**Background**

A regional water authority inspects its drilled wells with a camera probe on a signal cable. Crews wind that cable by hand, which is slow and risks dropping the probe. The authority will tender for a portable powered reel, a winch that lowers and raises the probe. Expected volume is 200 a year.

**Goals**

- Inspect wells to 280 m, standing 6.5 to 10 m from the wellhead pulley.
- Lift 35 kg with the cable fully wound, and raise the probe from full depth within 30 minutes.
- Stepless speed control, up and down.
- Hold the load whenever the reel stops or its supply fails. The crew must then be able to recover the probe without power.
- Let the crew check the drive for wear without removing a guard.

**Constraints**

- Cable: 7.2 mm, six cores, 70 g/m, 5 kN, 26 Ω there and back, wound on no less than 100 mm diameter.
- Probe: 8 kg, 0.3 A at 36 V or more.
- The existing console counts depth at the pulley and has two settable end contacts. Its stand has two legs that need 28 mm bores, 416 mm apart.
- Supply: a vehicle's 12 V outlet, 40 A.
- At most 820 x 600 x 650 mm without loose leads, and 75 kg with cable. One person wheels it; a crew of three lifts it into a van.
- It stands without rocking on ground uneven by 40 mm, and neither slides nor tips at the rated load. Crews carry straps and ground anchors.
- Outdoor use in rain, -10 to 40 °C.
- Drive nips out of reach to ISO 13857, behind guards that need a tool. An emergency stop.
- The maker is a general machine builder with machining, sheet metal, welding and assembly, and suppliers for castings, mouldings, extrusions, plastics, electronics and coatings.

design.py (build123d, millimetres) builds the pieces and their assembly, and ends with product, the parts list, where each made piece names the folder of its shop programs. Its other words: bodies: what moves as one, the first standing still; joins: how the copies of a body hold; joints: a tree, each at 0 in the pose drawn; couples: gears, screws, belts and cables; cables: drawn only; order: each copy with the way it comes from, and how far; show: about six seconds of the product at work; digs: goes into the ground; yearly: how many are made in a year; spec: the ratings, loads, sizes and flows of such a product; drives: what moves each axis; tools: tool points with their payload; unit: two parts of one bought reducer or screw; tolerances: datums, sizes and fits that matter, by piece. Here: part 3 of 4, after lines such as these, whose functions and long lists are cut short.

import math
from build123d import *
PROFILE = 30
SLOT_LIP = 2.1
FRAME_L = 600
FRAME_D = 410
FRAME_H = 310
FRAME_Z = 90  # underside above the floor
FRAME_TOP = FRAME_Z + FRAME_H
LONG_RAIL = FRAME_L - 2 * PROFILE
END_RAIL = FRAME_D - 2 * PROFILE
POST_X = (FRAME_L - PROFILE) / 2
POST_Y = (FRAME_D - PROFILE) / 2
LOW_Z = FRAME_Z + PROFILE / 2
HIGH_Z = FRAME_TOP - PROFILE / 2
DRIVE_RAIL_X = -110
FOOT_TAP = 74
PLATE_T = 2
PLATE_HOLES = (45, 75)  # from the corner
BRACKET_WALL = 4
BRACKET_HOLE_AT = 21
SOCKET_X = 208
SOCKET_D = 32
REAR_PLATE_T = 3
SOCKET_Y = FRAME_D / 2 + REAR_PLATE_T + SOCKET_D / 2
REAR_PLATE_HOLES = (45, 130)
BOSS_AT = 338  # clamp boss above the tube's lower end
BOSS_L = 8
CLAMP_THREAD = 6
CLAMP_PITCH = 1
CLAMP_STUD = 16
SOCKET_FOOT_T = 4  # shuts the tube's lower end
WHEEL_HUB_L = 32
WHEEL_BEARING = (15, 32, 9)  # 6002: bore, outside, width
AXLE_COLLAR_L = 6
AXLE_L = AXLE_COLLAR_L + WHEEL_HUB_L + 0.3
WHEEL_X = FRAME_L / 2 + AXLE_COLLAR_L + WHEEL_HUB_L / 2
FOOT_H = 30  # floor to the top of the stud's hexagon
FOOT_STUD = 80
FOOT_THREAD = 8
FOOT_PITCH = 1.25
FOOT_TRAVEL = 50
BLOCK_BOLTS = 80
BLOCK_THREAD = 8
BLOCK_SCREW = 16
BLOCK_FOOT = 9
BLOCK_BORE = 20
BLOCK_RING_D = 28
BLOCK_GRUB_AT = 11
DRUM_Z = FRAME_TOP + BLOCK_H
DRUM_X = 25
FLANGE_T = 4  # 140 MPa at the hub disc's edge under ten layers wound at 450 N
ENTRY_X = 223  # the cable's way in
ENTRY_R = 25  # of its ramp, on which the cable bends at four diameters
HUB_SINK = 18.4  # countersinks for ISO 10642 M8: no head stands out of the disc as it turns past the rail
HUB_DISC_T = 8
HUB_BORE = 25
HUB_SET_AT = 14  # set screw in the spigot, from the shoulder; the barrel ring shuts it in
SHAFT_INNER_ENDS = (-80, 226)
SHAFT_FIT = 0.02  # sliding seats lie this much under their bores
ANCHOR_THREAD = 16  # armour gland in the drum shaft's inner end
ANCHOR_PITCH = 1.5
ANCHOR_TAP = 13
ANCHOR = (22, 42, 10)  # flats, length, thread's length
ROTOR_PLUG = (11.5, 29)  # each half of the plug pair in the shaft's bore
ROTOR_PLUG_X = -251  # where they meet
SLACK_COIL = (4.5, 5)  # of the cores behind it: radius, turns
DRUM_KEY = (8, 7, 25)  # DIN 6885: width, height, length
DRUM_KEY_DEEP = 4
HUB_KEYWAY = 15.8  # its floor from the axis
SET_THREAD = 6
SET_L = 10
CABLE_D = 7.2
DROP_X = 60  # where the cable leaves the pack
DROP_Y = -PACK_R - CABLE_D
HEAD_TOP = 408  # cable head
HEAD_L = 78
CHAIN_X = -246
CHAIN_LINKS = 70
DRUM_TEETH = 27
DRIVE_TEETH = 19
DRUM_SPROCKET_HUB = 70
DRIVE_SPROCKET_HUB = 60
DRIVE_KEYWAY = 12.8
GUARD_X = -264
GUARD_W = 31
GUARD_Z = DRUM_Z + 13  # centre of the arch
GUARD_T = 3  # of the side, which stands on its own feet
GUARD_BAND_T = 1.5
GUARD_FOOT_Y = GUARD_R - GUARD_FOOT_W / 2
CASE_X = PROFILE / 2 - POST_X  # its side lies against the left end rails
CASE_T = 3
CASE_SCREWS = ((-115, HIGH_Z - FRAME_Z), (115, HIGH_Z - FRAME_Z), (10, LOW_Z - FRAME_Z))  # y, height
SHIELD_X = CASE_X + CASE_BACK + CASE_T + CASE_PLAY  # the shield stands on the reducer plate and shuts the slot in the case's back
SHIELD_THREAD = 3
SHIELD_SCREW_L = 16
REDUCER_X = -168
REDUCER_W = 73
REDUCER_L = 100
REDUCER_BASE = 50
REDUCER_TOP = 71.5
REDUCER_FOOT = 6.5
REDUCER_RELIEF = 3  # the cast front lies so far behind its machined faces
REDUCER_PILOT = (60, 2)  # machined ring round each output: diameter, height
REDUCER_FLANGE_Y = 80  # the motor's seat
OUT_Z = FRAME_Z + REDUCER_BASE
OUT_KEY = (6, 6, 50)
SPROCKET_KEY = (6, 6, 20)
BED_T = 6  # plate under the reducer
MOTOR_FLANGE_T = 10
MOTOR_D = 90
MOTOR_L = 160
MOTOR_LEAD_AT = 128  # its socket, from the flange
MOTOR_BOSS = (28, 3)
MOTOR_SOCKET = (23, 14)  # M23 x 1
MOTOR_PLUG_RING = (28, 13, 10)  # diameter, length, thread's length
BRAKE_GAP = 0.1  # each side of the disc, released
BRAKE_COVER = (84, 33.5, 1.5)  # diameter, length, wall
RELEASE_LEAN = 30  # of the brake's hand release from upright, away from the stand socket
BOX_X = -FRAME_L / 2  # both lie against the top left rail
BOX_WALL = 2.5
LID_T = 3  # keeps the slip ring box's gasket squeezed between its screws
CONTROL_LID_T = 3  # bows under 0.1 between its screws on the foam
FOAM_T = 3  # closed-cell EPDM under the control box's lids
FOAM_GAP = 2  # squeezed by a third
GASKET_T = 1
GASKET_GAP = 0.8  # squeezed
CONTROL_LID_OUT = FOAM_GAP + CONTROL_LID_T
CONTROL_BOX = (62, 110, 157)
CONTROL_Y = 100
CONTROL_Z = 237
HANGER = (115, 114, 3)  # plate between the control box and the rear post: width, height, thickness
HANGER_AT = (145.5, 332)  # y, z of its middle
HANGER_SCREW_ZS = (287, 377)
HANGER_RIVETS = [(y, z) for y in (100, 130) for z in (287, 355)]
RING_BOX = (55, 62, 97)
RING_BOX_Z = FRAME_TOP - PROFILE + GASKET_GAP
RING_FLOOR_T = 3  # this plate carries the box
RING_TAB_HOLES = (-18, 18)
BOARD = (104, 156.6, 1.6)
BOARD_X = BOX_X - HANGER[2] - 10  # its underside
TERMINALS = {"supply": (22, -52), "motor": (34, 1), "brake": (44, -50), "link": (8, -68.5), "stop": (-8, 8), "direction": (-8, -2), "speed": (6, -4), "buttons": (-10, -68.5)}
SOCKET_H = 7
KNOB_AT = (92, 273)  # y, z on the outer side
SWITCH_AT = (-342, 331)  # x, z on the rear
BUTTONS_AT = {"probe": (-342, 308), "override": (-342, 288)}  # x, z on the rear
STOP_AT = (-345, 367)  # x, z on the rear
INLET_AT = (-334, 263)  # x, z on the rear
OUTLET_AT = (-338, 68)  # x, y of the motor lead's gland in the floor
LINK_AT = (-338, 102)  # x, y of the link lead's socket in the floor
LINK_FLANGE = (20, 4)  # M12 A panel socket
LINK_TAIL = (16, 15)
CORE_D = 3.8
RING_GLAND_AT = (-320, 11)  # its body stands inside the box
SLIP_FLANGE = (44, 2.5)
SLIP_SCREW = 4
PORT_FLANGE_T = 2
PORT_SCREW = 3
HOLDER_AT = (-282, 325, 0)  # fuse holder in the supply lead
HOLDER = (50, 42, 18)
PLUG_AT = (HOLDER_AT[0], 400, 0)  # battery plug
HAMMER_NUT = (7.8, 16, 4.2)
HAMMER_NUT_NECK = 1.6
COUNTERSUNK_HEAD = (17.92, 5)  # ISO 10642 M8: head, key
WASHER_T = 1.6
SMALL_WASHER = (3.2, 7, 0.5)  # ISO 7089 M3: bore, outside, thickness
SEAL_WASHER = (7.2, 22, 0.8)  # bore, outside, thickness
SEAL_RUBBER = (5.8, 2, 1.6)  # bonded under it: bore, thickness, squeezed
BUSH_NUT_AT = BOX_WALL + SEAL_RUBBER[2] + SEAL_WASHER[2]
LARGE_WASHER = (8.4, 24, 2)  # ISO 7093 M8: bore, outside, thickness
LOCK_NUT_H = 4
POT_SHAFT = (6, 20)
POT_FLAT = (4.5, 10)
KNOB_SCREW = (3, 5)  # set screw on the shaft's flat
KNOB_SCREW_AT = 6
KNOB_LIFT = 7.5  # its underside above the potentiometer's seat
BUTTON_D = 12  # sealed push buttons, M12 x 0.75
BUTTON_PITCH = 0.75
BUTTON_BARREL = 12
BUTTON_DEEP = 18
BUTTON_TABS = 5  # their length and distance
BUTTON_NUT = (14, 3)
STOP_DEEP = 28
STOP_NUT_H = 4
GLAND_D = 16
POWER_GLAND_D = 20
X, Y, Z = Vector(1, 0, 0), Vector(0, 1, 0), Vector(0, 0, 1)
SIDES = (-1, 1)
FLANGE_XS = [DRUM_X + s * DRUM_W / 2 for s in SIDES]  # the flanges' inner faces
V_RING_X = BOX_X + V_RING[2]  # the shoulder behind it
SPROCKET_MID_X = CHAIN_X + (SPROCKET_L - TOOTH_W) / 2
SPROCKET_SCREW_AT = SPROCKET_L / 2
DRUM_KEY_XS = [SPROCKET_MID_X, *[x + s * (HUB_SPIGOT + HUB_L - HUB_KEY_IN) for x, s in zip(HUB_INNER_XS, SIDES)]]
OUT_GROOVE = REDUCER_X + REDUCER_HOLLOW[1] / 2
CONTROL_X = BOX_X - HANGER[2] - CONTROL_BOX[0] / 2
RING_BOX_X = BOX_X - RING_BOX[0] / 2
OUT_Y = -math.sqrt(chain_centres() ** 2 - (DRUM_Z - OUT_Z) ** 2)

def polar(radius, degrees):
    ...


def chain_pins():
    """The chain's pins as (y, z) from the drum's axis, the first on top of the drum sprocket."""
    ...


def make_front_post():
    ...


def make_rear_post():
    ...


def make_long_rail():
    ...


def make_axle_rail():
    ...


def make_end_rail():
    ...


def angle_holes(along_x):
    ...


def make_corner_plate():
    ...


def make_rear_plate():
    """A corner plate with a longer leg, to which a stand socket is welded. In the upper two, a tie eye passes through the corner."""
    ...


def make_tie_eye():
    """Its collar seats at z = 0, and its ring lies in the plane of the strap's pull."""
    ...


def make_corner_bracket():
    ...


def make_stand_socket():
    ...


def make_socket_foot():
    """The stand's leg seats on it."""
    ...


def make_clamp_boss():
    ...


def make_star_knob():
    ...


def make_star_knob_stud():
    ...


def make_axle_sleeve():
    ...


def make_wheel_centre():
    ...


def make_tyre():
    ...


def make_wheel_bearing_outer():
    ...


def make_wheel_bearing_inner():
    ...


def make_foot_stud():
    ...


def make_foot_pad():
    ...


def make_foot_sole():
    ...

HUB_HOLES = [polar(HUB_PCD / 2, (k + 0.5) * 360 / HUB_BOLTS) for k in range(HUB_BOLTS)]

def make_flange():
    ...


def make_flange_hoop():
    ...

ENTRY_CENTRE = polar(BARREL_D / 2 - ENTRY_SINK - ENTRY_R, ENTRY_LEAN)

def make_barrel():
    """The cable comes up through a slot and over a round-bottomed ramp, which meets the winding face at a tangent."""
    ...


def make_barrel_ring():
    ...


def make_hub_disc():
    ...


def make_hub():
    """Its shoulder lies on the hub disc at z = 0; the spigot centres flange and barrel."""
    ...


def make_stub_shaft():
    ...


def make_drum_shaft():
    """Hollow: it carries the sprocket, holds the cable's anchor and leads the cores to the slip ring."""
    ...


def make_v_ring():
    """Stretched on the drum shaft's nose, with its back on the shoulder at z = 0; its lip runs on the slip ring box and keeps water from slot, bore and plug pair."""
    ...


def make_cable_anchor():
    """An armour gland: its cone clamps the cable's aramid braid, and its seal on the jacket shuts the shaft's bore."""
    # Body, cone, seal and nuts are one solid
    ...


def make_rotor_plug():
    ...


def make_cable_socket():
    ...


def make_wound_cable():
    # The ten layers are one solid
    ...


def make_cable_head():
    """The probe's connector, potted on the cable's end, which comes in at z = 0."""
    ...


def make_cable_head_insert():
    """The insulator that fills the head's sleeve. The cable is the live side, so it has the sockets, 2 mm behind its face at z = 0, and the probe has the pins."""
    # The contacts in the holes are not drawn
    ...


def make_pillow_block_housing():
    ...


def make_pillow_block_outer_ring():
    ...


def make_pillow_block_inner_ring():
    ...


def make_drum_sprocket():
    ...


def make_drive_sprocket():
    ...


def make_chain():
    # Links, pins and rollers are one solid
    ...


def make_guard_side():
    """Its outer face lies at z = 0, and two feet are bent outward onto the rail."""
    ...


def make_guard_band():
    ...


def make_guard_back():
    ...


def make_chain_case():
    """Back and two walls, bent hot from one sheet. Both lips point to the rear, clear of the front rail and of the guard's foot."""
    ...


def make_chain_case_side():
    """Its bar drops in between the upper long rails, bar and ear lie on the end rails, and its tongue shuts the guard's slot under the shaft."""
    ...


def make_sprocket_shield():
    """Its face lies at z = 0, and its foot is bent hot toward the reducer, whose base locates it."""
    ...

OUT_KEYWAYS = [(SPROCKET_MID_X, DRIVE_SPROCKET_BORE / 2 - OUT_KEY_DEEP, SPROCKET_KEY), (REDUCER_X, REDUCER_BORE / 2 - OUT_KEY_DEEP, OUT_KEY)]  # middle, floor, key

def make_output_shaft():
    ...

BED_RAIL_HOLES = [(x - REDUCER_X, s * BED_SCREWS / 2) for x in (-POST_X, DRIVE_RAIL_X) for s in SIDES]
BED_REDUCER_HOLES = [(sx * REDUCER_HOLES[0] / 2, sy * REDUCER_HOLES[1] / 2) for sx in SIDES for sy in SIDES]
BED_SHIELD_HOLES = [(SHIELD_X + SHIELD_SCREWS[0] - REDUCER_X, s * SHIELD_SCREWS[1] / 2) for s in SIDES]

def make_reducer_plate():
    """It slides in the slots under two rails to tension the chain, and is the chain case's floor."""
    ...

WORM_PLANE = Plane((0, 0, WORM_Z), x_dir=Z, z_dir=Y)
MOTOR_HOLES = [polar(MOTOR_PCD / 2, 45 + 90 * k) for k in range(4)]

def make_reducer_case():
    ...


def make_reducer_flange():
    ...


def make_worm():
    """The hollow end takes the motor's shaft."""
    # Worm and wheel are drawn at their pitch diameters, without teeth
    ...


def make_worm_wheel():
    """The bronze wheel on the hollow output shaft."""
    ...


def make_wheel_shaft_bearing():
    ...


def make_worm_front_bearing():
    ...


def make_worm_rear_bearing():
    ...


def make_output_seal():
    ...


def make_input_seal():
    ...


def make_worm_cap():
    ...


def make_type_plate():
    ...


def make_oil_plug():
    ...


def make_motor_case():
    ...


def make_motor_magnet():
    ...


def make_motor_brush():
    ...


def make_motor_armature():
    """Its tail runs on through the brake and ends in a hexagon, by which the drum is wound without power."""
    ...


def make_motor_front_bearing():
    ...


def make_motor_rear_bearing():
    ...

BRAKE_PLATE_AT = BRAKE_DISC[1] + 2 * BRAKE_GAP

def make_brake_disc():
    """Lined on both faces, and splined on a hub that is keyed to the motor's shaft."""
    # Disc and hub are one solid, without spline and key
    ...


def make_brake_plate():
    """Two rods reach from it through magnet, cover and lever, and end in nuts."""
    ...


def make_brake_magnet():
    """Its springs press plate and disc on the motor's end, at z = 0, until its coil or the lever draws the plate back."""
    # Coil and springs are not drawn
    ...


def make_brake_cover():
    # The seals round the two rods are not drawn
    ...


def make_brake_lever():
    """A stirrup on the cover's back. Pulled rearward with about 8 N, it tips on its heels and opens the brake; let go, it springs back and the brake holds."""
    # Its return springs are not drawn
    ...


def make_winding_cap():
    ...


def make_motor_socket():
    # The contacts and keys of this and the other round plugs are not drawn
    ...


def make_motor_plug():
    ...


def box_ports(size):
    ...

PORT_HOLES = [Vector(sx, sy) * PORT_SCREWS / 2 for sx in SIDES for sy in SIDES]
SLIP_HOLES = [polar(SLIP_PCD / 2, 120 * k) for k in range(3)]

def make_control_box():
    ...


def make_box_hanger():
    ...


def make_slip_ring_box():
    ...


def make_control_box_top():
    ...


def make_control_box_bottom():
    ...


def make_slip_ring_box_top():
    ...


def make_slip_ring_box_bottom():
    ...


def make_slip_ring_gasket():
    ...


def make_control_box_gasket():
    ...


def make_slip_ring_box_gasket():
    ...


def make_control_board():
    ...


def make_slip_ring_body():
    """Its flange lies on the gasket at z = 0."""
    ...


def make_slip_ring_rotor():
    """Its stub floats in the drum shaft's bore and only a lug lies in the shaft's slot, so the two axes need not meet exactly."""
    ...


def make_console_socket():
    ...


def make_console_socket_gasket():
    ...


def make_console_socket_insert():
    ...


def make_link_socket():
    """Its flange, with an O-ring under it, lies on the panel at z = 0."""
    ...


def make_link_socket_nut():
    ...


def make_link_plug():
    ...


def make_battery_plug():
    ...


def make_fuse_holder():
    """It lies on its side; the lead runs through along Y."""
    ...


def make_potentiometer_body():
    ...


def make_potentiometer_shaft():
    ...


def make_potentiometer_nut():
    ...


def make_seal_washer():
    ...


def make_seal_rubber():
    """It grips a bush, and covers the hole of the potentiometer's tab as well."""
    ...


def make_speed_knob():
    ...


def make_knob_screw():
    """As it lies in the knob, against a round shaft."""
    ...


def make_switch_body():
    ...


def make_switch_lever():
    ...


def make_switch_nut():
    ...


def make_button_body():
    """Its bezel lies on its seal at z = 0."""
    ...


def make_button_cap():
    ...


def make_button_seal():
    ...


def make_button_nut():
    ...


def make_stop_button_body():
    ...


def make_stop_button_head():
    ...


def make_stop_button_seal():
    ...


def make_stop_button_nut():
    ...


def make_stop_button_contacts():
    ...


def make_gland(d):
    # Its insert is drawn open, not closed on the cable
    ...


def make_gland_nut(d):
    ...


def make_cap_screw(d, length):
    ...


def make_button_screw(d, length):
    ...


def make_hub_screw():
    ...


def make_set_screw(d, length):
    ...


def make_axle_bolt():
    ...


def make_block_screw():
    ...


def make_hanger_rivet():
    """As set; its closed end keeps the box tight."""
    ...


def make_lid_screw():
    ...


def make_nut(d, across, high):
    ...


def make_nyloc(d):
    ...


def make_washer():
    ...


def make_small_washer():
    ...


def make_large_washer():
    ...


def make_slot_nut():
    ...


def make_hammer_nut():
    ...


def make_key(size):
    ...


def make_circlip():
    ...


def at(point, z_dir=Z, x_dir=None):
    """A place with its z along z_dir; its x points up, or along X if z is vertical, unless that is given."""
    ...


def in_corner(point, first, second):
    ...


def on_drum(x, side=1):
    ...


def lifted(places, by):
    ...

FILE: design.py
def gasket_heights(size, thickness, gap):
    """Each gasket lies on its lid, and the shell's end is pressed into it."""
    return -gap, size[2] + gap - thickness


def lid_screws(box, size, below, above):
    return [box * at((x, y, z), out) for z, out in ((-below, -Z), (size[2] + above, Z)) for x, y in box_ports(size)]


def way(place):
    return Plane(place).z_dir


LEVELS = ((FRAME_Z, Z), (FRAME_TOP, -Z))  # the frame's lower and upper face, and the way into it
MEMBERS = {
    "Front post": [at((s * POST_X, -POST_Y, FRAME_Z)) for s in SIDES],
    "Rear post": [at((s * POST_X, POST_Y, FRAME_Z)) for s in SIDES],
    "Axle rail": [at((-LONG_RAIL / 2, POST_Y, LOW_Z), X)],
    "Long rail": [at((-LONG_RAIL / 2, y, z), X) for y, z in ((-POST_Y, LOW_Z), (-POST_Y, HIGH_Z), (POST_Y, HIGH_Z))],
    "End rail": [at((x, -END_RAIL / 2, z), Y) for x, z in ((-POST_X, LOW_Z), (POST_X, LOW_Z), (-POST_X, HIGH_Z), (POST_X, HIGH_Z), (DRIVE_RAIL_X, LOW_Z))],
}

# A plate: its corner, its two legs, and the way the frame's face looks.
CORNER_PLATES = [
    *[(Vector(s * FRAME_L / 2, -FRAME_D / 2, z), X * -s, inward, -Y) for s in SIDES for z, inward in LEVELS],
    *[(Vector(sx * FRAME_L / 2, sy * FRAME_D / 2, FRAME_TOP), X * -sx, Y * -sy, Z) for sx in SIDES for sy in SIDES],
    *[(Vector(s * FRAME_L / 2, -FRAME_D / 2, FRAME_Z), Y, Z, X * s) for s in SIDES],
]
REAR_PLATES = [(Vector(s * FRAME_L / 2, FRAME_D / 2, z), X * -s, inward, Y) for s in SIDES for z, inward in LEVELS]
# A bracket: its corner and its two legs.
BRACKETS = [
    *[(Vector(sx * LONG_RAIL / 2, sy * POST_Y, z) + inward * PROFILE, X * -sx, inward) for sx in SIDES for sy in SIDES for z, inward in LEVELS],
    *[(Vector(sx * POST_X, sy * END_RAIL / 2, z) + inward * PROFILE, Y * -sy, inward) for sx in SIDES for sy in SIDES for z, inward in LEVELS],
    *[(Vector(s * LONG_RAIL / 2, END_RAIL / 2, LOW_Z), X * -s, -Y) for s in SIDES],
    *[(Vector(DRIVE_RAIL_X + PROFILE / 2, s * END_RAIL / 2, LOW_Z), X, Y * -s) for s in SIDES],
]


def plate_seats(plates, holes):
    return [at(corner + first * u + second * v, out, first if u > v else second) for corner, first, second, out in plates for u, v in angle_holes(holes)]


# A seat lies on a profile's face over a hammer nut, with its x along the slot.
PLATE_SEATS = plate_seats(CORNER_PLATES, PLATE_HOLES)
REAR_SEATS = plate_seats(REAR_PLATES, REAR_PLATE_HOLES)
BRACKET_SEATS = [at(corner + along * BRACKET_HOLE_AT, out, along) for corner, first, second in BRACKETS for along, out in ((first, second), (second, first))]
BLOCK_SEATS = [at((sx * POST_X, sy * BLOCK_BOLTS / 2, FRAME_TOP), Z, Y) for sx in SIDES for sy in SIDES]
EYE_SEATS = [at((s * POST_X, FRAME_D / 2, HIGH_Z), Y) for s in SIDES]
BED_SEATS = [at((REDUCER_X + x, OUT_Y + y, FRAME_Z), -Z, Y) for x, y in BED_RAIL_HOLES]
GUARD_SEATS = [at((-POST_X, s * GUARD_FOOT_Y, FRAME_TOP), Z, Y) for s in SIDES]
BOX_SEATS = [at((BOX_X, POST_Y, z), -X) for z in HANGER_SCREW_ZS] + [at((-POST_X, y, FRAME_TOP - PROFILE), -Z, Y) for y in RING_TAB_HOLES]
CASE_SEATS = [at((CASE_X, y, FRAME_Z + z), X, Y) for y, z in CASE_SCREWS]
SEATS = PLATE_SEATS + REAR_SEATS + BRACKET_SEATS + BED_SEATS + GUARD_SEATS + BOX_SEATS + CASE_SEATS

BOSSES = [at((s * SOCKET_X, SOCKET_Y + SOCKET_D / 2, FRAME_Z + BOSS_AT), Y) for s in SIDES]
AXLES = [at((s * FRAME_L / 2, POST_Y, LOW_Z), X * s) for s in SIDES]

WHEEL_BEARINGS = [axle * Pos(0, 0, AXLE_COLLAR_L + z) for axle in AXLES for z in (0, WHEEL_HUB_L - WHEEL_BEARING[2])]
FEET = [at((s * POST_X, -POST_Y, 0)) for s in SIDES]
DRUM_ENDS = [on_drum(x, s) for x, s in zip(FLANGE_XS, SIDES)]
HUB_SEATS = [end * Pos(hole + Z * (FLANGE_T + HUB_DISC_T)) for end in DRUM_ENDS for hole in HUB_HOLES]
KEY_TOP = HUB_BORE / 2 - DRUM_KEY_DEEP + DRUM_KEY[1]
HUB_SET_XS = [CHAIN_X + SPROCKET_SCREW_AT, *[x + s * (FLANGE_T + HUB_DISC_T - HUB_SET_AT) for x, s in zip(FLANGE_XS, SIDES)]]
INSERTS = [on_drum(s * POST_X, -s) for s in SIDES]
REDUCER = at((REDUCER_X, OUT_Y, OUT_Z))
WORM = REDUCER * WORM_PLANE.location
MOTOR = WORM * Pos(0, 0, REDUCER_FLANGE_Y)
MOTOR_END = MOTOR * Pos(0, 0, MOTOR_L) * Rot(0, 0, RELEASE_LEAN)
BRAKE_BACK = MOTOR_END * Pos(0, 0, BRAKE_COVER[1])
MOTOR_PORT = at((MOTOR * Pos(-MOTOR_D / 2 - MOTOR_BOSS[1], 0, MOTOR_LEAD_AT)).position, -Z, -X - Y)
MOTOR_PLUG_SEAT = MOTOR_PORT * Pos(0, 0, MOTOR_SOCKET[1] - MOTOR_PLUG_RING[2])
LOWEST_PIN = min(chain_pins(), key=lambda pin: pin.Y)
OUT_KEY_WAY = -Vector(0, LOWEST_PIN.X - OUT_Y, LOWEST_PIN.Y + DRUM_Z - OUT_Z).normalized().rotate(Axis.X, 180 / DRIVE_TEETH)  # toward a tooth gap
OUTPUT = at((0, OUT_Y, OUT_Z), X, OUT_KEY_WAY)
GUARD = at((GUARD_X, 0, GUARD_Z), X, Y)
CASE = at((CASE_X, 0, FRAME_Z), X, Y)
SHIELD_SEATS = [REDUCER * at((x, y, CASE_T - REDUCER_BASE)) for x, y in BED_SHIELD_HOLES]
CONTROL = at((CONTROL_X, CONTROL_Y, CONTROL_Z))
SLIP_BOX = at((RING_BOX_X, 0, RING_BOX_Z))
LID_SCREWS = lid_screws(CONTROL, CONTROL_BOX, CONTROL_LID_OUT, CONTROL_LID_OUT) + lid_screws(SLIP_BOX, RING_BOX, GASKET_GAP + RING_FLOOR_T, GASKET_GAP + LID_T)
SLIP_RING = on_drum(BOX_X - BOX_WALL - GASKET_GAP)
CONSOLE_PORT = at((RING_BOX_X, -RING_BOX[1] / 2 - GASKET_GAP, DRUM_Z), -Y, X)
REDUCER_SEATS = [REDUCER * at((x, y, -REDUCER_BASE - BED_T), -Z) for x, y in BED_REDUCER_HOLES]
CONTROL_REAR = CONTROL_Y + CONTROL_BOX[1] / 2
POT = at((CONTROL_X - CONTROL_BOX[0] / 2 + BOX_WALL, *KNOB_AT), -X, Y)
SPEED_KNOB = POT * Pos(0, 0, KNOB_LIFT) * Rot(0, 0, 180)
SWITCH = at((SWITCH_AT[0], CONTROL_REAR - BOX_WALL, SWITCH_AT[1]), Y)
STOP = at((STOP_AT[0], CONTROL_REAR + GASKET_GAP, STOP_AT[1]), Y)
BUTTONS = {name: at((x, CONTROL_REAR + GASKET_GAP, z), Y) for name, (x, z) in BUTTONS_AT.items()}
BUTTON_NUT_Z = -GASKET_GAP - BOX_WALL - BUTTON_NUT[1]
POWER_GLANDS = [at((*OUTLET_AT, CONTROL_Z - CONTROL_LID_OUT), -Z), at((INLET_AT[0], CONTROL_REAR, INLET_AT[1]), Y, X)]
RING_GLAND = at((*RING_GLAND_AT, RING_BOX_Z - GASKET_GAP))
LINK_PORT = at((*LINK_AT, CONTROL_Z - CONTROL_LID_OUT), -Z, polar(1, -30))
LINK_PLUG_SEAT = LINK_PORT * Pos(0, 0, LINK_FLANGE[1])

if __name__ == "__main__":
    front_post, rear_post, long_rail, end_rail = make_front_post(), make_rear_post(), make_long_rail(), make_end_rail()
    corner_plate, rear_plate, corner_bracket, hammer_nut = make_corner_plate(), make_rear_plate(), make_corner_bracket(), make_hammer_nut()
    plate_screw, bracket_screw, block_screw, washer = make_button_screw(6, 10), make_cap_screw(6, 12), make_block_screw(), make_washer()
    stand_socket, clamp_boss, star_knob, star_knob_stud = make_stand_socket(), make_clamp_boss(), make_star_knob(), make_star_knob_stud()
    socket_foot, slot_nut, hanger_rivet, tie_eye = make_socket_foot(), make_slot_nut(), make_hanger_rivet(), make_tie_eye()
    axle_sleeve, large_washer, axle_bolt, wheel_centre, tyre = make_axle_sleeve(), make_large_washer(), make_axle_bolt(), make_wheel_centre(), make_tyre()
    wheel_bearing_outer, wheel_bearing_inner = make_wheel_bearing_outer(), make_wheel_bearing_inner()
    foot_stud, foot_pad, foot_sole, foot_nut = make_foot_stud(), make_foot_pad(), make_foot_sole(), make_nut(8, 13, LOCK_NUT_H)
    flange, barrel_ring, hub_disc, hub, hub_screw = make_flange(), make_barrel_ring(), make_hub_disc(), make_hub(), make_hub_screw()
    flange_hoop, drum_key, set_screw, grub_screw = make_flange_hoop(), make_key(DRUM_KEY), make_set_screw(SET_THREAD, SET_L), make_set_screw(5, 5)
    housing, outer_ring, inner_ring = make_pillow_block_housing(), make_pillow_block_outer_ring(), make_pillow_block_inner_ring()
    wheel_shaft_bearing, output_seal, magnet, brush = make_wheel_shaft_bearing(), make_output_seal(), make_motor_magnet(), make_motor_brush()
    motor_screw, motor_nut, reducer_screw, reducer_nut, bed_screw = make_cap_screw(8, 35), make_nyloc(8), make_cap_screw(6, 25), make_nyloc(6), make_cap_screw(6, 16)
    lid_screw, socket_screw, slip_ring_screw = make_lid_screw(), make_button_screw(PORT_SCREW, 10), make_button_screw(SLIP_SCREW, 12)
    power_gland, power_gland_nut = make_gland(POWER_GLAND_D), make_gland_nut(POWER_GLAND_D)
    socket_nut, slip_ring_nut, seal_washer, seal_rubber = make_nyloc(PORT_SCREW), make_nyloc(SLIP_SCREW), make_seal_washer(), make_seal_rubber()
    control_box_gasket, slip_ring_box_gasket = make_control_box_gasket(), make_slip_ring_box_gasket()
    button, button_cap, button_seal, button_nut = make_button_body(), make_button_cap(), make_button_seal(), make_button_nut()
    shield_screw, small_washer, shield_nut = make_button_screw(SHIELD_THREAD, SHIELD_SCREW_L), make_small_washer(), make_nyloc(SHIELD_THREAD)

    assembly = Compound(children=[
        *[place * front_post for place in MEMBERS["Front post"]],  # Front post
        *[place * rear_post for place in MEMBERS["Rear post"]],  # Rear post
        MEMBERS["Axle rail"][0] * make_axle_rail(),  # Axle rail-1
        *[place * long_rail for place in MEMBERS["Long rail"]],  # Long rail
        *[place * end_rail for place in MEMBERS["End rail"]],  # End rail
        *[in_corner(corner + out * PLATE_T / 2, first, second) * corner_plate for corner, first, second, out in CORNER_PLATES],  # Corner plate
        *[in_corner(corner + out * REAR_PLATE_T / 2, first, second) * rear_plate for corner, first, second, out in REAR_PLATES],  # Rear plate
        *[in_corner(*bracket) * corner_bracket for bracket in BRACKETS],  # Corner bracket
        *[place * hammer_nut for place in lifted(SEATS, -SLOT_LIP)],  # Hammer nut
        *[place * slot_nut for place in lifted(BLOCK_SEATS + EYE_SEATS, -SLOT_LIP)],  # Slot nut
        *[place * plate_screw for place in lifted(PLATE_SEATS, PLATE_T) + lifted(REAR_SEATS, REAR_PLATE_T)],  # Plate screw
        *[place * bracket_screw for place in lifted(BRACKET_SEATS, BRACKET_WALL)],  # Bracket screw
        *[Location((s * SOCKET_X, SOCKET_Y, FRAME_Z)) * stand_socket for s in SIDES],  # Stand socket
        *[Location((s * SOCKET_X, SOCKET_Y, FRAME_Z - SOCKET_FOOT_T)) * socket_foot for s in SIDES],  # Socket foot
        *[place * clamp_boss for place in BOSSES],  # Clamp boss
        *[place * star_knob for place in lifted(BOSSES, BOSS_L)],  # Star knob
        *[place * star_knob_stud for place in lifted(BOSSES, BOSS_L)],  # Star knob stud
        *[place * large_washer for place in lifted(EYE_SEATS, REAR_PLATE_T)],  # Eye washer
        *[place * tie_eye for place in lifted(EYE_SEATS, REAR_PLATE_T + LARGE_WASHER[2])],  # Tie eye
        *[place * axle_sleeve for place in AXLES],  # Axle sleeve
        *[place * large_washer for place in lifted(AXLES, AXLE_L)],  # Axle washer
        *[place * axle_bolt for place in lifted(AXLES, AXLE_L + LARGE_WASHER[2])],  # Axle bolt
        *[place * wheel_centre for place in lifted(AXLES, WHEEL_X - FRAME_L / 2)],  # Wheel centre
        *[place * tyre for place in lifted(AXLES, WHEEL_X - FRAME_L / 2)],  # Tyre
        *[place * wheel_bearing_outer for place in WHEEL_BEARINGS],  # Wheel bearing outer ring
        *[place * wheel_bearing_inner for place in WHEEL_BEARINGS],  # Wheel bearing inner ring
        *[place * foot_stud for place in FEET],  # Foot stud
        *[place * foot_pad for place in FEET],  # Foot pad
        *[place * foot_sole for place in FEET],  # Foot sole
        *[place * foot_nut for place in lifted(FEET, FRAME_Z - LOCK_NUT_H)],  # Foot lock nut
        on_drum(0) * make_drum_shaft(),  # Drum shaft-1
        on_drum(0) * make_stub_shaft(),  # Stub shaft-1
        on_drum(DRUM_X) * make_barrel(),  # Barrel-1
        *[place * barrel_ring for place in DRUM_ENDS],  # Barrel ring
        *[place * flange for place in DRUM_ENDS],  # Flange
        *[place * Pos(0, 0, FLANGE_T / 2) * Rot(0, 0, 180) * flange_hoop for place in DRUM_ENDS],  # Flange hoop
        *[place * hub_disc for place in lifted(DRUM_ENDS, FLANGE_T)],  # Hub disc
        *[place * hub for place in lifted(DRUM_ENDS, FLANGE_T + HUB_DISC_T)],  # Hub
        *[place * hub_screw for place in lifted(HUB_SEATS, (COUNTERSUNK_HEAD[0] - HUB_SINK) / 2)],  # Hub screw
        *[Location((x, 0, DRUM_Z + KEY_TOP - DRUM_KEY[1])) * drum_key for x in DRUM_KEY_XS],  # Drum key
        *[Location((x, 0, DRUM_Z + KEY_TOP + SET_L)) * set_screw for x in HUB_SET_XS],  # Set screw
        on_drum(V_RING_X, -1) * make_v_ring(),  # V-ring-1
        on_drum(SHAFT_INNER_ENDS[0]) * make_cable_anchor(),  # Cable anchor-1
        on_drum(ROTOR_PLUG_X) * make_cable_socket(),  # Cable socket-1
        on_drum(ROTOR_PLUG_X, -1) * make_rotor_plug(),  # Rotor plug-1
        on_drum(DRUM_X) * make_wound_cable(),  # Wound cable-1
        Location((DROP_X, DROP_Y, HEAD_TOP)) * make_cable_head(),  # Cable head-1
        Location((DROP_X, DROP_Y, HEAD_TOP - HEAD_L)) * make_cable_head_insert(),  # Cable head insert-1
        *[at((s * POST_X, 0, FRAME_TOP), Z, Y) * housing for s in SIDES],  # Pillow block
        *[place * outer_ring for place in INSERTS],  # Pillow block outer ring
        *[place * inner_ring for place in INSERTS],  # Pillow block inner ring
        *[Location((s * (POST_X - BLOCK_GRUB_AT), 0, DRUM_Z + (BLOCK_BORE - SHAFT_FIT) / 2 + 5)) * grub_screw for s in SIDES],  # Grub screw
        *[place * washer for place in lifted(BED_SEATS, BED_T) + REDUCER_SEATS + lifted(CASE_SEATS, CASE_T)],  # Washer
        *[place * block_screw for place in lifted(BLOCK_SEATS, BLOCK_FOOT)],  # Block screw
        on_drum(CHAIN_X) * make_drum_sprocket(),  # Drum sprocket-1
        at((CHAIN_X, 0, DRUM_Z), X, Y) * make_chain(),  # Chain-1
        GUARD * make_guard_side(),  # Guard side-1
        GUARD * Pos(0, 0, GUARD_T) * make_guard_band(),  # Guard band-1
        GUARD * Pos(0, 0, GUARD_W - GUARD_BAND_T) * make_guard_back(),  # Guard back-1
        *[place * plate_screw for place in lifted(GUARD_SEATS, GUARD_T)],  # Guard screw
        CASE * make_chain_case(),  # Chain case-1
        CASE * make_chain_case_side(),  # Chain case side-1
        *[place * bracket_screw for place in lifted(CASE_SEATS, CASE_T + WASHER_T)],  # Case screw
        at((SHIELD_X, OUT_Y, FRAME_Z), X, Y) * make_sprocket_shield(),  # Sprocket shield-1
        *[place * at((0, 0, -CASE_T - BED_T), -Z) * shield_screw for place in SHIELD_SEATS],  # Shield screw
        *[place * small_washer for place in SHIELD_SEATS],  # Shield washer
        *[place * shield_nut for place in lifted(SHIELD_SEATS, SMALL_WASHER[2])],  # Shield nut
        OUTPUT * make_output_shaft(),  # Output shaft-1
        OUTPUT * Pos(0, 0, CHAIN_X) * make_drive_sprocket(),  # Drive sprocket-1
        OUTPUT * at((OUT_KEYWAYS[0][1], 0, SPROCKET_MID_X), X) * make_key(SPROCKET_KEY),  # Sprocket key-1
        OUTPUT * at((OUT_KEYWAYS[1][1], 0, REDUCER_X), X) * make_key(OUT_KEY),  # Output key-1
        OUTPUT * at((OUT_KEYWAYS[0][1] + SPROCKET_KEY[1] + SET_L, 0, CHAIN_X + SPROCKET_SCREW_AT), X) * set_screw,  # Set screw-4
        OUTPUT * Pos(0, 0, OUT_GROOVE + 0.05) * make_circlip(),  # Circlip-1
        REDUCER * Pos(0, 0, -REDUCER_BASE - BED_T) * make_reducer_plate(),  # Reducer plate-1
        *[place * bed_screw for place in lifted(BED_SEATS, BED_T + WASHER_T)],  # Bed screw
        *[place * reducer_screw for place in lifted(REDUCER_SEATS, WASHER_T)],  # Reducer screw
        *[REDUCER * at((x, y, REDUCER_FOOT - REDUCER_BASE)) * reducer_nut for x, y in BED_REDUCER_HOLES],  # Reducer nut
        REDUCER * make_reducer_case(),  # Reducer case-1
        WORM * make_reducer_flange(),  # Reducer flange-1
        WORM * make_worm(),  # Worm-1
        OUTPUT * Pos(0, 0, REDUCER_X) * make_worm_wheel(),  # Worm wheel-1
        *[REDUCER * at((s * 15, 0, 0), X * s) * wheel_shaft_bearing for s in SIDES],  # Wheel shaft bearing
        *[REDUCER * at((s * (REDUCER_W / 2 + REDUCER_PILOT[1] - 7), 0, 0), X * s) * output_seal for s in SIDES],  # Output seal
        WORM * Pos(0, 0, -42) * make_worm_front_bearing(),  # Worm front bearing-1
        WORM * Pos(0, 0, 36) * make_worm_rear_bearing(),  # Worm rear bearing-1
        WORM * Pos(0, 0, 60) * make_input_seal(),  # Input seal-1
        WORM * Pos(0, 0, -REDUCER_L / 2) * make_worm_cap(),  # Worm cap-1
        REDUCER * at((0, REDUCER_RELIEF - REDUCER_L / 2, 2), -Y, X) * make_type_plate(),  # Type plate-1
        REDUCER * Pos(0, 12, REDUCER_TOP) * make_oil_plug(),  # Oil plug-1
        MOTOR * make_motor_case(),  # Motor case-1
        MOTOR * make_motor_armature(),  # Motor armature-1
        *[MOTOR * Rot(0, 0, 25 + turn) * magnet for turn in (0, 180)],  # Motor magnet
        *[MOTOR * Rot(0, 0, turn) * brush for turn in (0, 180)],  # Motor brush
        MOTOR * Pos(0, 0, 1) * make_motor_front_bearing(),  # Motor front bearing-1
        MOTOR * Pos(0, 0, 145) * make_motor_rear_bearing(),  # Motor rear bearing-1
        MOTOR_END * Pos(0, 0, BRAKE_GAP) * make_brake_disc(),  # Brake disc-1
        MOTOR_END * Pos(0, 0, BRAKE_PLATE_AT) * make_brake_plate(),  # Brake plate-1
        MOTOR_END * make_brake_magnet(),  # Brake magnet-1
        MOTOR_END * make_brake_cover(),  # Brake cover-1
        BRAKE_BACK * make_brake_lever(),  # Brake lever-1
        BRAKE_BACK * make_winding_cap(),  # Winding cap-1
        MOTOR_PORT * make_motor_socket(),  # Motor socket-1
        MOTOR_PLUG_SEAT * make_motor_plug(),  # Motor plug-1
        *[MOTOR * Pos(hole + Z * MOTOR_FLANGE_T) * motor_screw for hole in MOTOR_HOLES],  # Motor screw
        *[MOTOR * at(hole - Z * MOTOR_FLANGE_T, -Z) * motor_nut for hole in MOTOR_HOLES],  # Motor nut
        CONTROL * make_control_box(),  # Control box-1
        at((BOX_X - HANGER[2], *HANGER_AT), X, Y) * make_box_hanger(),  # Box hanger-1
        *[at((BOX_X, y, z), X) * hanger_rivet for y, z in HANGER_RIVETS],  # Hanger rivet
        CONTROL * Pos(0, 0, CONTROL_BOX[2] + FOAM_GAP) * make_control_box_top(),  # Control box top-1
        CONTROL * Pos(0, 0, -CONTROL_LID_OUT) * make_control_box_bottom(),  # Control box bottom-1
        *[CONTROL * Pos(0, 0, z) * control_box_gasket for z in gasket_heights(CONTROL_BOX, FOAM_T, FOAM_GAP)],  # Control box gasket
        at((BOARD_X, CONTROL_Y, CONTROL_Z + BOARD[1] / 2), -X, -Y) * make_control_board(),  # Control board-1
        POT * make_potentiometer_body(),  # Potentiometer-1
        POT * make_potentiometer_shaft(),  # Potentiometer shaft-1
        POT * Pos(0, 0, BUSH_NUT_AT) * make_potentiometer_nut(),  # Potentiometer nut-1
        SPEED_KNOB * make_speed_knob(),  # Speed knob-1
        SPEED_KNOB * Pos(0, POT_SHAFT[0] - POT_FLAT[0], 0) * make_knob_screw(),  # Knob screw-1
        SWITCH * make_switch_body(),  # Direction switch-1
        SWITCH * make_switch_lever(),  # Switch lever-1
        SWITCH * Pos(0, 0, BUSH_NUT_AT) * make_switch_nut(),  # Switch nut-1
        *[place * seal_washer for place in lifted([POT, SWITCH], BUSH_NUT_AT - SEAL_WASHER[2])],  # Seal washer
        *[place * seal_rubber for place in lifted([POT, SWITCH], BUSH_NUT_AT - SEAL_WASHER[2] - SEAL_RUBBER[1])],  # Seal rubber
        STOP * make_stop_button_body(),  # Stop button-1
        STOP * make_stop_button_head(),  # Stop button head-1
        STOP * Pos(0, 0, -GASKET_T) * make_stop_button_seal(),  # Stop button seal-1
        STOP * Pos(0, 0, -GASKET_GAP - BOX_WALL - STOP_NUT_H) * make_stop_button_nut(),  # Stop button nut-1
        STOP * make_stop_button_contacts(),  # Stop button contacts-1
        BUTTONS["probe"] * button,  # Probe button-1
        BUTTONS["probe"] * button_cap,  # Probe button cap-1
        BUTTONS["probe"] * Pos(0, 0, -GASKET_T) * button_seal,  # Probe button seal-1
        BUTTONS["probe"] * Pos(0, 0, BUTTON_NUT_Z) * button_nut,  # Probe button nut-1
        BUTTONS["override"] * button,  # Override button-1
        BUTTONS["override"] * button_cap,  # Override button cap-1
        BUTTONS["override"] * Pos(0, 0, -GASKET_T) * button_seal,  # Override button seal-1
        BUTTONS["override"] * Pos(0, 0, BUTTON_NUT_Z) * button_nut,  # Override button nut-1
        *[place * power_gland for place in POWER_GLANDS],  # Power gland
        *[place * Pos(0, 0, -wall) * power_gland_nut for place, wall in zip(POWER_GLANDS, (CONTROL_LID_T, BOX_WALL))],  # Power gland nut
        LINK_PORT * make_link_socket(),  # Link socket-1
        LINK_PORT * at((0, 0, -CONTROL_LID_T), -Z) * make_link_socket_nut(),  # Link socket nut-1
        LINK_PLUG_SEAT * make_link_plug(),  # Link plug-1
        RING_GLAND * make_gland(GLAND_D),  # Gland-1
        RING_GLAND * Pos(0, 0, -RING_FLOOR_T) * make_gland_nut(GLAND_D),  # Gland nut-1
        SLIP_BOX * make_slip_ring_box(),  # Slip ring box-1
        SLIP_BOX * Pos(0, 0, RING_BOX[2] + GASKET_GAP) * make_slip_ring_box_top(),  # Slip ring box top-1
        SLIP_BOX * Pos(0, 0, -GASKET_GAP - RING_FLOOR_T) * make_slip_ring_box_bottom(),  # Slip ring box bottom-1
        *[SLIP_BOX * Pos(0, 0, z) * slip_ring_box_gasket for z in gasket_heights(RING_BOX, GASKET_T, GASKET_GAP)],  # Slip ring box gasket
        SLIP_RING * make_slip_ring_gasket(),  # Slip ring gasket-1
        SLIP_RING * make_slip_ring_body(),  # Slip ring-1
        SLIP_RING * make_slip_ring_rotor(),  # Slip ring rotor-1
        *[SLIP_RING * Pos(hole + Z * (GASKET_GAP + BOX_WALL)) * slip_ring_screw for hole in SLIP_HOLES],  # Slip ring screw
        *[SLIP_RING * at(hole - Z * SLIP_FLANGE[1], -Z, Y) * slip_ring_nut for hole in SLIP_HOLES],  # Slip ring nut
        CONSOLE_PORT * make_console_socket(),  # Console socket-1
        CONSOLE_PORT * make_console_socket_insert(),  # Console socket insert-1
        CONSOLE_PORT * Pos(0, 0, -GASKET_T) * make_console_socket_gasket(),  # Console socket gasket-1
        *[CONSOLE_PORT * Pos(hole + Z * PORT_FLANGE_T) * socket_screw for hole in PORT_HOLES],  # Socket screw
        *[CONSOLE_PORT * at(hole - Z * (GASKET_GAP + BOX_WALL), -Z) * socket_nut for hole in PORT_HOLES],  # Socket nut
        *[place * lid_screw for place in LID_SCREWS],  # Lid screw
        *[place * plate_screw for place in lifted(BOX_SEATS[:2], HANGER[2]) + lifted(BOX_SEATS[2:], RING_FLOOR_T)],  # Box screw
        Location(HOLDER_AT) * make_fuse_holder(),  # Fuse holder-1
        Location(PLUG_AT) * make_battery_plug(),  # Battery plug-1
    ])


# ======== Product


def copies(name, *numbers):
    """Copies by their numbers: copies("Hub", 1, 2), or a range."""
    return [f"{name}-{k}" for n in numbers for k in (n if isinstance(n, range) else [n])]


def first(name, count):
    return copies(name, range(1, count + 1))


def made(folder, material, finish, **more):
    return {"folder": folder, "material": material, "finish": finish, **more}


def bought(name, material, finish, grams, **more):
    return {"bought": name, "material": material, "finish": finish, "grams": grams, **more}


def thread(d, pitch, start, end, male=False):
    return {"male": male, "d": d, "pitch": pitch, "from": list(start), "to": list(end)}


def put(names, direction=None, travel=30, **more):
    names = [names] if isinstance(names, str) else names
    return {"put": names, **({"from": list(direction), "travel": travel} if direction else {}), **more}


def driven(name, places, travel=20, start=1):
    """A step for each way in which these fasteners go in."""
    ways = {}
    for k, place in enumerate(places, start):
        ways.setdefault(tuple(round(v) for v in way(place)), []).append(f"{name}-{k}")
    return [put(names, direction, travel) for direction, names in ways.items()]

def bracket_screws():
    """Each comes in from the side, in the plane of its bracket's neighbour, and is then driven home."""
    ways = {}
    for k, seat in enumerate(BRACKET_SEATS, 1):
        _, one, other = BRACKETS[(k - 1) // 2]
        side = one.cross(other)
        side *= math.copysign(1, side.dot(seat.position - Z * DRUM_Z * 2))
        ways.setdefault(tuple(tuple(round(v) for v in move) for move in (way(seat) * 36, side * 40)), []).append(f"Bracket screw-{k}")
    return [put(names, path=[list(move) for move in path]) for path, names in ways.items()]


def loaded_members():
    """Each post and rail with its nuts slid in from the end."""
    lengths = {"Front post": FRAME_H, "Rear post": FRAME_H, "Axle rail": LONG_RAIL, "Long rail": LONG_RAIL, "End rail": END_RAIL}
    groups = []
    for name, places in MEMBERS.items():
        for k, place in enumerate(places, 1):
            inside = {f"{nut}-{n}": Plane(place).to_local_coords(seat.position) for nut, seats in (("Hammer nut", SEATS), ("Slot nut", BLOCK_SEATS + EYE_SEATS)) for n, seat in enumerate(lifted(seats, -SLOT_LIP), 1)}
            nuts = [nut for nut, p in inside.items() if max(abs(p.X), abs(p.Y)) < PROFILE / 2 and 0 < p.Z < lengths[name]]
            groups.append({"group": f"{name} {k}", "steps": [put(f"{name}-{k}"), put(nuts, way(place), lengths[name] + 10)]})
    return groups


def cable(d, body, *points, finish="black rubber"):
    return {"d": d, "finish": finish, "through": [[body, list(point)] for point in points]}


def on_board(terminal, height, front=0, up=0):
    return Vector(BOARD_X - BOARD[2] - height, CONTROL_Y - TERMINALS[terminal][0] - front, CONTROL_Z + BOARD[1] / 2 + TERMINALS[terminal][1] + up)


def cores(sheath, mouths, into):
    """The two power cores of a lead, from the end of its sheath in the gland to their plug on the board."""
    across = (mouths[1] - mouths[0]).normalized()
    return [{"d": CORE_D, "finish": colour, "through": [["frame", list(sheath + across * 2 * s), list(into)], ["frame", list(mouth), list(into)]]} for s, mouth, colour in zip(SIDES, mouths, ("red plastic", "black plastic"))]


def on_ramp(degrees):
    """The cable's middle in the barrel's entry."""
    return (on_drum(ENTRY_X) * Pos(ENTRY_CENTRE + polar(ENTRY_R + CABLE_D / 2, degrees))).position


def slack_coil():
    """The cores between plug and anchor, 60 longer than the bore that they lie in."""
    (radius, turns), start, end = SLACK_COIL, ROTOR_PLUG_X + ROTOR_PLUG[1], SHAFT_INNER_ENDS[0] - ANCHOR[2]
    return [(on_drum(start + (end - start) * k / turns / 8) * Pos(polar(radius, 45 * k))).position for k in range(8 * turns + 1)]


def plug_lead(seat, plug, along):
    """A point on the lead of an angled plug, so far beyond its arm."""
    return (seat * Pos(plug[2] + along, 0, plug[1])).position


def hinge(name, moves, point, axis, **more):
    return {"name": name, "type": "hinge", "on": "frame", "moves": moves, "at": list(point), "axis": list(axis), **more}


def foot_joints(side, k):
    """The foot screws into its post once its lock nut is run back."""
    turns, nut_turns = (360 * travel / FOOT_PITCH for travel in (FOOT_TRAVEL, FRAME_Z - LOCK_NUT_H - FOOT_H))
    screw = {"type": "screw", "at": list(FEET[k - 1].position + Z * FRAME_Z), "axis": [0, 0, 1], "pitch": FOOT_PITCH}
    return [{"name": f"{side} foot", "on": "frame", "moves": f"{side} foot", **screw, "range": [0, turns], "after": {f"{side} lock nut": -turns}, "holds_by": [f"Foot lock nut-{k}", f"Front post-{k}"]},
            {"name": f"{side} lock nut", "on": f"{side} foot", "moves": f"{side} lock nut", **screw, "range": [-nut_turns, 0]}]


def stand_clamp(side, k):
    turns = 360 * CLAMP_STUD / CLAMP_PITCH
    return {"name": f"{side} stand clamp", "type": "screw", "on": "frame", "moves": f"{side} star knob", "at": list(BOSSES[k - 1].position), "axis": [0, 1, 0], "pitch": CLAMP_PITCH, "range": [0, turns], "comes_out": True}


def button_pieces(name, action):
    unit = f"sealed push button M12, {action}, flush, with sealing ring and nut, IP65, 2 A"
    return {f"{name} button": bought(unit, "stainless steel 304", "stainless steel", 5, threads=[thread(BUTTON_D, BUTTON_PITCH, (0, 0, 0), (0, 0, -BUTTON_BARREL), True)]),
            f"{name} button cap": bought(unit, "stainless steel 304", "stainless steel", 0.8),
            f"{name} button seal": bought(unit, "rubber NBR", "black rubber", 0.05),
            f"{name} button nut": bought(unit, "nickel brass", "nickel", 1.1, threads=[thread(BUTTON_D, BUTTON_PITCH, (0, 0, 0), (0, 0, BUTTON_NUT[1]))])}


def button_wires(name, front):
    """From the board's socket, clear of the supply's cores, to a button's tabs."""
    tabs = (BUTTONS[name] * Pos(0, 0, -BUTTON_DEEP - BUTTON_TABS)).position
    foot = on_board("buttons", 29, front - 8, 12)
    return cable(2, "frame", on_board("buttons", SOCKET_H, front), on_board("buttons", 16, front - 2), foot, (foot.X, foot.Y, tabs.Z - 12), tabs - Y * 5, tabs, finish="grey plastic")


PROFILE_LOOK = ("aluminium 6063-T6", "aluminium")
WHEEL_UNIT = "spoked wheel 210 x 38, solid tyre, hub for two 6002 bearings"
FOOT_UNIT = "levelling foot M8 x 80, class 8.8 stud, base 90, rubber pad, 200 kg"
BLOCK_UNIT = "pillow block KP004 with sealed ball bearing insert, shaft 20, 28 high, bolts 80 apart"
REDUCER_UNIT = "worm gearbox NMRV040, reducer 50:1, hollow output 18, square input flange for a 104 frame motor with a 14 shaft"
MOTOR_UNIT = "permanent-magnet DC motor 12 V 250 W 1800 rpm, 104 frame, with 2 N m spring-applied 12 V 11 W brake, self-returning hand release, second shaft end and M23 socket"
SLIP_UNIT = "capsule slip ring 22 mm, 6 circuits, 2 A, sealed, rotor with drive lug"
PORT_UNIT = "circular connector, square flange socket with gasket, 8 pins, 5 A, IP67"
POT_UNIT = "rotary potentiometer 16 mm, 100k linear, D shaft 20, M7, sealed shaft"
KNOB_UNIT = "control knob with set screw, 20 x 16, 6 mm shaft, aluminium"
SWITCH_UNIT = "miniature toggle switch with M6 bush and nut, one pole, on-off-on, 3 A, sealed lever"
STOP_UNIT = "emergency stop button 16 mm, 30 mm head, twist release, 1 NC, IP65"
SEAL_UNIT = "stainless sealing washer 7.2 x 22 with bonded EPDM"
GLAND_UNIT = "nylon cable gland with locknut, M16 x 1.5, clamps 4.5 to 10 mm, IP68"
POWER_GLAND_UNIT = "nylon cable gland with locknut, M20 x 1.5, clamps 7 to 13 mm, IP68"
LINK_UNIT = "M12 panel socket with lock nut, A-coded, 5 poles, M16 in the panel, 60 V, 4 A, IP67"
HEAD_UNIT = "probe connector, 6 touch-proof socket contacts, keyed, potted, with O-rings and coupling nut"
PAIR_UNIT = "miniature push-pull in-line connector pair, 11.5 mm, keyed, 6 pins, 100 V, 2 A"
LARGE_WASHER_UNIT = "large or penny washer ISO7093 M8, 24 x 2, zinc steel"
STAR_UNIT = "star knob 32, M6x16 stud, DIN 6336"
REDUCER_PARTS = ["Reducer case-1", "Reducer flange-1", "Worm-1", "Worm wheel-1", *first("Wheel shaft bearing", 2), *first("Output seal", 2), "Worm front bearing-1", "Worm rear bearing-1", "Input seal-1", "Worm cap-1", "Type plate-1", "Oil plug-1"]
MOTOR_PARTS = ["Motor case-1", "Motor armature-1", *first("Motor magnet", 2), *first("Motor brush", 2), "Motor front bearing-1", "Motor rear bearing-1",
               "Brake disc-1", "Brake plate-1", "Brake magnet-1", "Brake cover-1", "Brake lever-1", "Motor socket-1"]
WHEEL_PARTS = [[f"Wheel centre-{k}", f"Tyre-{k}", *copies("Wheel bearing outer ring", 2 * k - 1, 2 * k)] for k in (1, 2)]
INLET = Vector(INLET_AT[0], CONTROL_REAR - 4, INLET_AT[1])
STOP_TAB = (STOP * Pos(4.4, 6.65, -STOP_DEEP - 3)).position
OUTLET = Vector(*OUTLET_AT, CONTROL_Z)
LINK_TAIL_END = (LINK_PORT * Pos(0, 0, -LINK_TAIL[1])).position
KNOB_THREAD = [(0, -POT_SHAFT[0] / 2 - along, KNOB_SCREW_AT) for along in (0, KNOB_SCREW[1])]
HOLDER_LEAD = Vector(HOLDER_AT) + Z * HOLDER[2] / 2

product = {
    "name": "Well camera winch",
    "yearly": 200,
    "pieces": {
        "Front post": made("front_post", *PROFILE_LOOK, threads=[thread(FOOT_THREAD, FOOT_PITCH, (0, 0, 0), (0, 0, FOOT_TAP))]),
        "Rear post": made("rear_post", *PROFILE_LOOK),
        "Axle rail": made("axle_rail", *PROFILE_LOOK),
        "Long rail": made("long_rail", *PROFILE_LOOK),
        "End rail": made("end_rail", *PROFILE_LOOK),
        "Corner plate": made("corner_plate", "stainless steel 304", "polished stainless steel"),
        "Rear plate": made("rear_plate", "stainless steel 304", "polished stainless steel"),
        "Stand socket": made("stand_socket", "stainless steel 304", "polished stainless steel"),
        "Socket foot": made("socket_foot", "stainless steel 304", "polished stainless steel"),
        "Clamp boss": made("clamp_boss", "stainless steel 304", "polished stainless steel"),
        "Axle sleeve": made("axle_sleeve", "free-cutting steel 11SMnPb30", "zinc steel"),
        "Drum shaft": made("drum_shaft", "steel C45", "zinc steel", threads=[thread(ANCHOR_THREAD, ANCHOR_PITCH, (0, 0, SHAFT_INNER_ENDS[0]), (0, 0, SHAFT_INNER_ENDS[0] - ANCHOR_TAP))]),
        "Stub shaft": made("stub_shaft", "steel C45", "zinc steel"),
        "Barrel": made("barrel", "mild steel S235", "black paint"),
        "Barrel ring": made("barrel_ring", "mild steel S235", "black paint"),
        "Flange": made("flange", "stainless steel 304", "polished stainless steel"),
        "Flange hoop": made("flange_hoop", "stainless steel 304", "polished stainless steel"),
        "Hub disc": made("hub_disc", "mild steel S235", "black paint"),
        "Hub": made("hub", "mild steel S235", "black paint"),
        "Guard side": made("guard_side", "stainless steel 304", "polished stainless steel"),
        "Guard band": made("guard_band", "stainless steel 304", "polished stainless steel"),
        "Guard back": made("guard_back", "stainless steel 304", "polished stainless steel"),
        "Chain case": made("chain_case", "PET", "clear"),
        "Chain case side": made("chain_case_side", "PET", "clear"),
        "Sprocket shield": made("sprocket_shield", "PET", "clear"),
        "Output shaft": made("output_shaft", "steel C45", "zinc steel"),
        "Reducer plate": made("reducer_plate", "aluminium 6061-T6", "aluminium"),
        "Control box": made("control_box", *PROFILE_LOOK),
        "Box hanger": made("box_hanger", "aluminium 5052-H32", "aluminium"),
        "Control box top": made("control_box_top", "aluminium 5052-H32", "dark grey paint"),
        "Control box bottom": made("control_box_bottom", "aluminium 5052-H32", "dark grey paint"),
        "Slip ring box": made("slip_ring_box", *PROFILE_LOOK),
        "Slip ring box top": made("slip_ring_box_top", "aluminium 5052-H32", "aluminium"),
        "Slip ring box bottom": made("slip_ring_box_bottom", "aluminium 5052-H32", "aluminium"),
        "Control box gasket": made("control_box_gasket", "foam", "black rubber"),
        "Slip ring box gasket": made("slip_ring_box_gasket", "rubber EPDM", "black rubber"),
        "Slip ring gasket": made("slip_ring_gasket", "rubber EPDM", "black rubber"),
        "Control board": made("control_board", "FR4", "green"),
        "Corner bracket": bought("die-cast corner bracket 35 x 35 x 28 for profile 30", "aluminium A380", "aluminium", 23),
        "Hammer nut": bought("hammer nut for profile 30, slot 8, M6, steel", "mild steel", "zinc steel", 3.2, threads=[thread(6, 1, (0, 0, HAMMER_NUT_NECK), (0, 0, -HAMMER_NUT[2]))]),
        "Slot nut": bought("slide-in slot nut for profile 30, slot 8, M8, steel", "mild steel", "zinc steel", 8.5, threads=[thread(BLOCK_THREAD, 1.25, (0, 0, HAMMER_NUT_NECK), (0, 0, -HAMMER_NUT[2]))]),
        "Block screw": bought("hex flange bolt M8 x 16, class 8.8, zinc plated, DIN 6921", "steel, class 8.8", "zinc steel", 15.9, threads=[thread(BLOCK_THREAD, 1.25, (0, 0, -2.5), (0, 0, -BLOCK_SCREW), True)]),
        "Hanger rivet": bought("sealed blind rivet ISO 15973 4.8 x 11, dome, aluminium, grip 5 to 6.5", "aluminium AlMg3.5", "aluminium", 0.9, set=True),
        "Star knob": bought(STAR_UNIT, "pa6, glass-filled", "black plastic", 9),
        "Star knob stud": bought(STAR_UNIT, "zinc steel", "zinc steel", 6.7, threads=[thread(CLAMP_THREAD, CLAMP_PITCH, (0, 0, 0), (0, 0, -CLAMP_STUD), True)]),
        "Wheel centre": bought(WHEEL_UNIT, "PP", "black plastic", 230),
        "Tyre": bought(WHEEL_UNIT, "rubber", "black rubber", 560),
        "Foot stud": bought(FOOT_UNIT, "bolt steel 23MnB4", "zinc steel", 42, threads=[thread(FOOT_THREAD, FOOT_PITCH, (0, 0, FOOT_H), (0, 0, FOOT_H + FOOT_STUD), True)]),
        "Foot pad": bought(FOOT_UNIT, "pa6", "black plastic", 60),
        "Foot sole": bought(FOOT_UNIT, "rubber NBR", "black rubber", 15),
        "Wound cable": bought("camera cable 7.2 mm, six cores, aramid braid of 5 kN, 335 m", "polyurethane and copper", "#474b59 plastic", 23400),
        "Cable head": bought(HEAD_UNIT, "stainless steel 316", "stainless steel", 130),
        "Cable head insert": bought(HEAD_UNIT, "PBT-GF30", "black plastic", 1.5),
        "Cable anchor": bought("armour gland CX for braided cable, M16 x 1.5, with clamping cone and outer seal, IP66", "brass", "nickel", 95, threads=[thread(ANCHOR_THREAD, ANCHOR_PITCH, (0, 0, 0), (0, 0, -ANCHOR[2]), True)]),
        "V-ring": bought("V-ring shaft seal V-16S, axial lip, NBR", "rubber NBR", "black rubber", 0.9),
        "Cable socket": bought(PAIR_UNIT, "zinc", "nickel", 10),
        "Rotor plug": bought(PAIR_UNIT, "zinc", "nickel", 10),
        "Pillow block": bought(BLOCK_UNIT, "zinc", "zinc", 130),
        "Pillow block outer ring": bought(BLOCK_UNIT, "bearing steel 100Cr6", "bright steel", 42),
        "Pillow block inner ring": bought(BLOCK_UNIT, "bearing steel 100Cr6", "bright steel", 55, threads=[thread(5, 0.8, (BLOCK_RING_D / 2, 0, BLOCK_GRUB_AT), (BLOCK_BORE / 2, 0, BLOCK_GRUB_AT))]),
        "Drum sprocket": bought(f"sprocket 08B-1, {DRUM_TEETH} teeth, bore 25, keyway 8", "steel C45", "blackened steel", 975, threads=[thread(SET_THREAD, 1, (DRUM_SPROCKET_HUB / 2, 0, SPROCKET_SCREW_AT), (HUB_KEYWAY, 0, SPROCKET_SCREW_AT))]),
        "Drive sprocket": bought(f"sprocket 08B-1, {DRIVE_TEETH} teeth, bore 20, keyway 6", "steel C45", "blackened steel", 630, threads=[thread(SET_THREAD, 1, (DRIVE_SPROCKET_HUB / 2, 0, SPROCKET_SCREW_AT), (DRIVE_KEYWAY, 0, SPROCKET_SCREW_AT))]),
        "Chain": bought(f"roller chain 08B-1, simplex, {CHAIN_LINKS} pitches with a connecting link", "steel", "blackened steel", 615),
        "Drum key": bought("parallel key DIN6885 A 8 x 7 x 25, steel C45", "steel C45", "bright steel", 10.2),
        "Sprocket key": bought("parallel key DIN6885 A 6 x 6 x 20, steel C45", "steel C45", "bright steel", 5.3),
        "Output key": bought("parallel key DIN6885 A 6 x 6 x 50, steel C45", "steel C45", "bright steel", 13.8),
        "Circlip": bought("shaft circlip DIN 471 18 x 1.2, groove 17 x 1.3", "spring steel", "blackened spring steel", 1.1, flexible=True),
        "Reducer case": bought(REDUCER_UNIT, "aluminium A380", "#1450b4 paint", 950),
        "Reducer flange": bought(REDUCER_UNIT, "aluminium A380", "#1450b4 paint", 300),
        "Worm": bought(REDUCER_UNIT, "case-hardening steel 16MnCr5", "bright steel", 260),
        "Worm wheel": bought(REDUCER_UNIT, "phosphor bronze", "bronze", 520),
        "Wheel shaft bearing": bought(REDUCER_UNIT, "bearing steel 100Cr6", "bright steel", 115),
        "Worm front bearing": bought(REDUCER_UNIT, "bearing steel 100Cr6", "bright steel", 65),
        "Worm rear bearing": bought(REDUCER_UNIT, "bearing steel 100Cr6", "bright steel", 80),
        "Output seal": bought(REDUCER_UNIT, "rubber NBR", "black rubber", 16),
        "Input seal": bought(REDUCER_UNIT, "rubber NBR", "black rubber", 5),
        "Worm cap": bought(REDUCER_UNIT, "rubber NBR", "black rubber", 9),
        "Type plate": bought(REDUCER_UNIT, "aluminium", "aluminium", 1.4),
        "Oil plug": bought(REDUCER_UNIT, "zinc steel", "zinc steel", 4),
        "Motor case": bought(MOTOR_UNIT, "steel", "black paint", 1600),
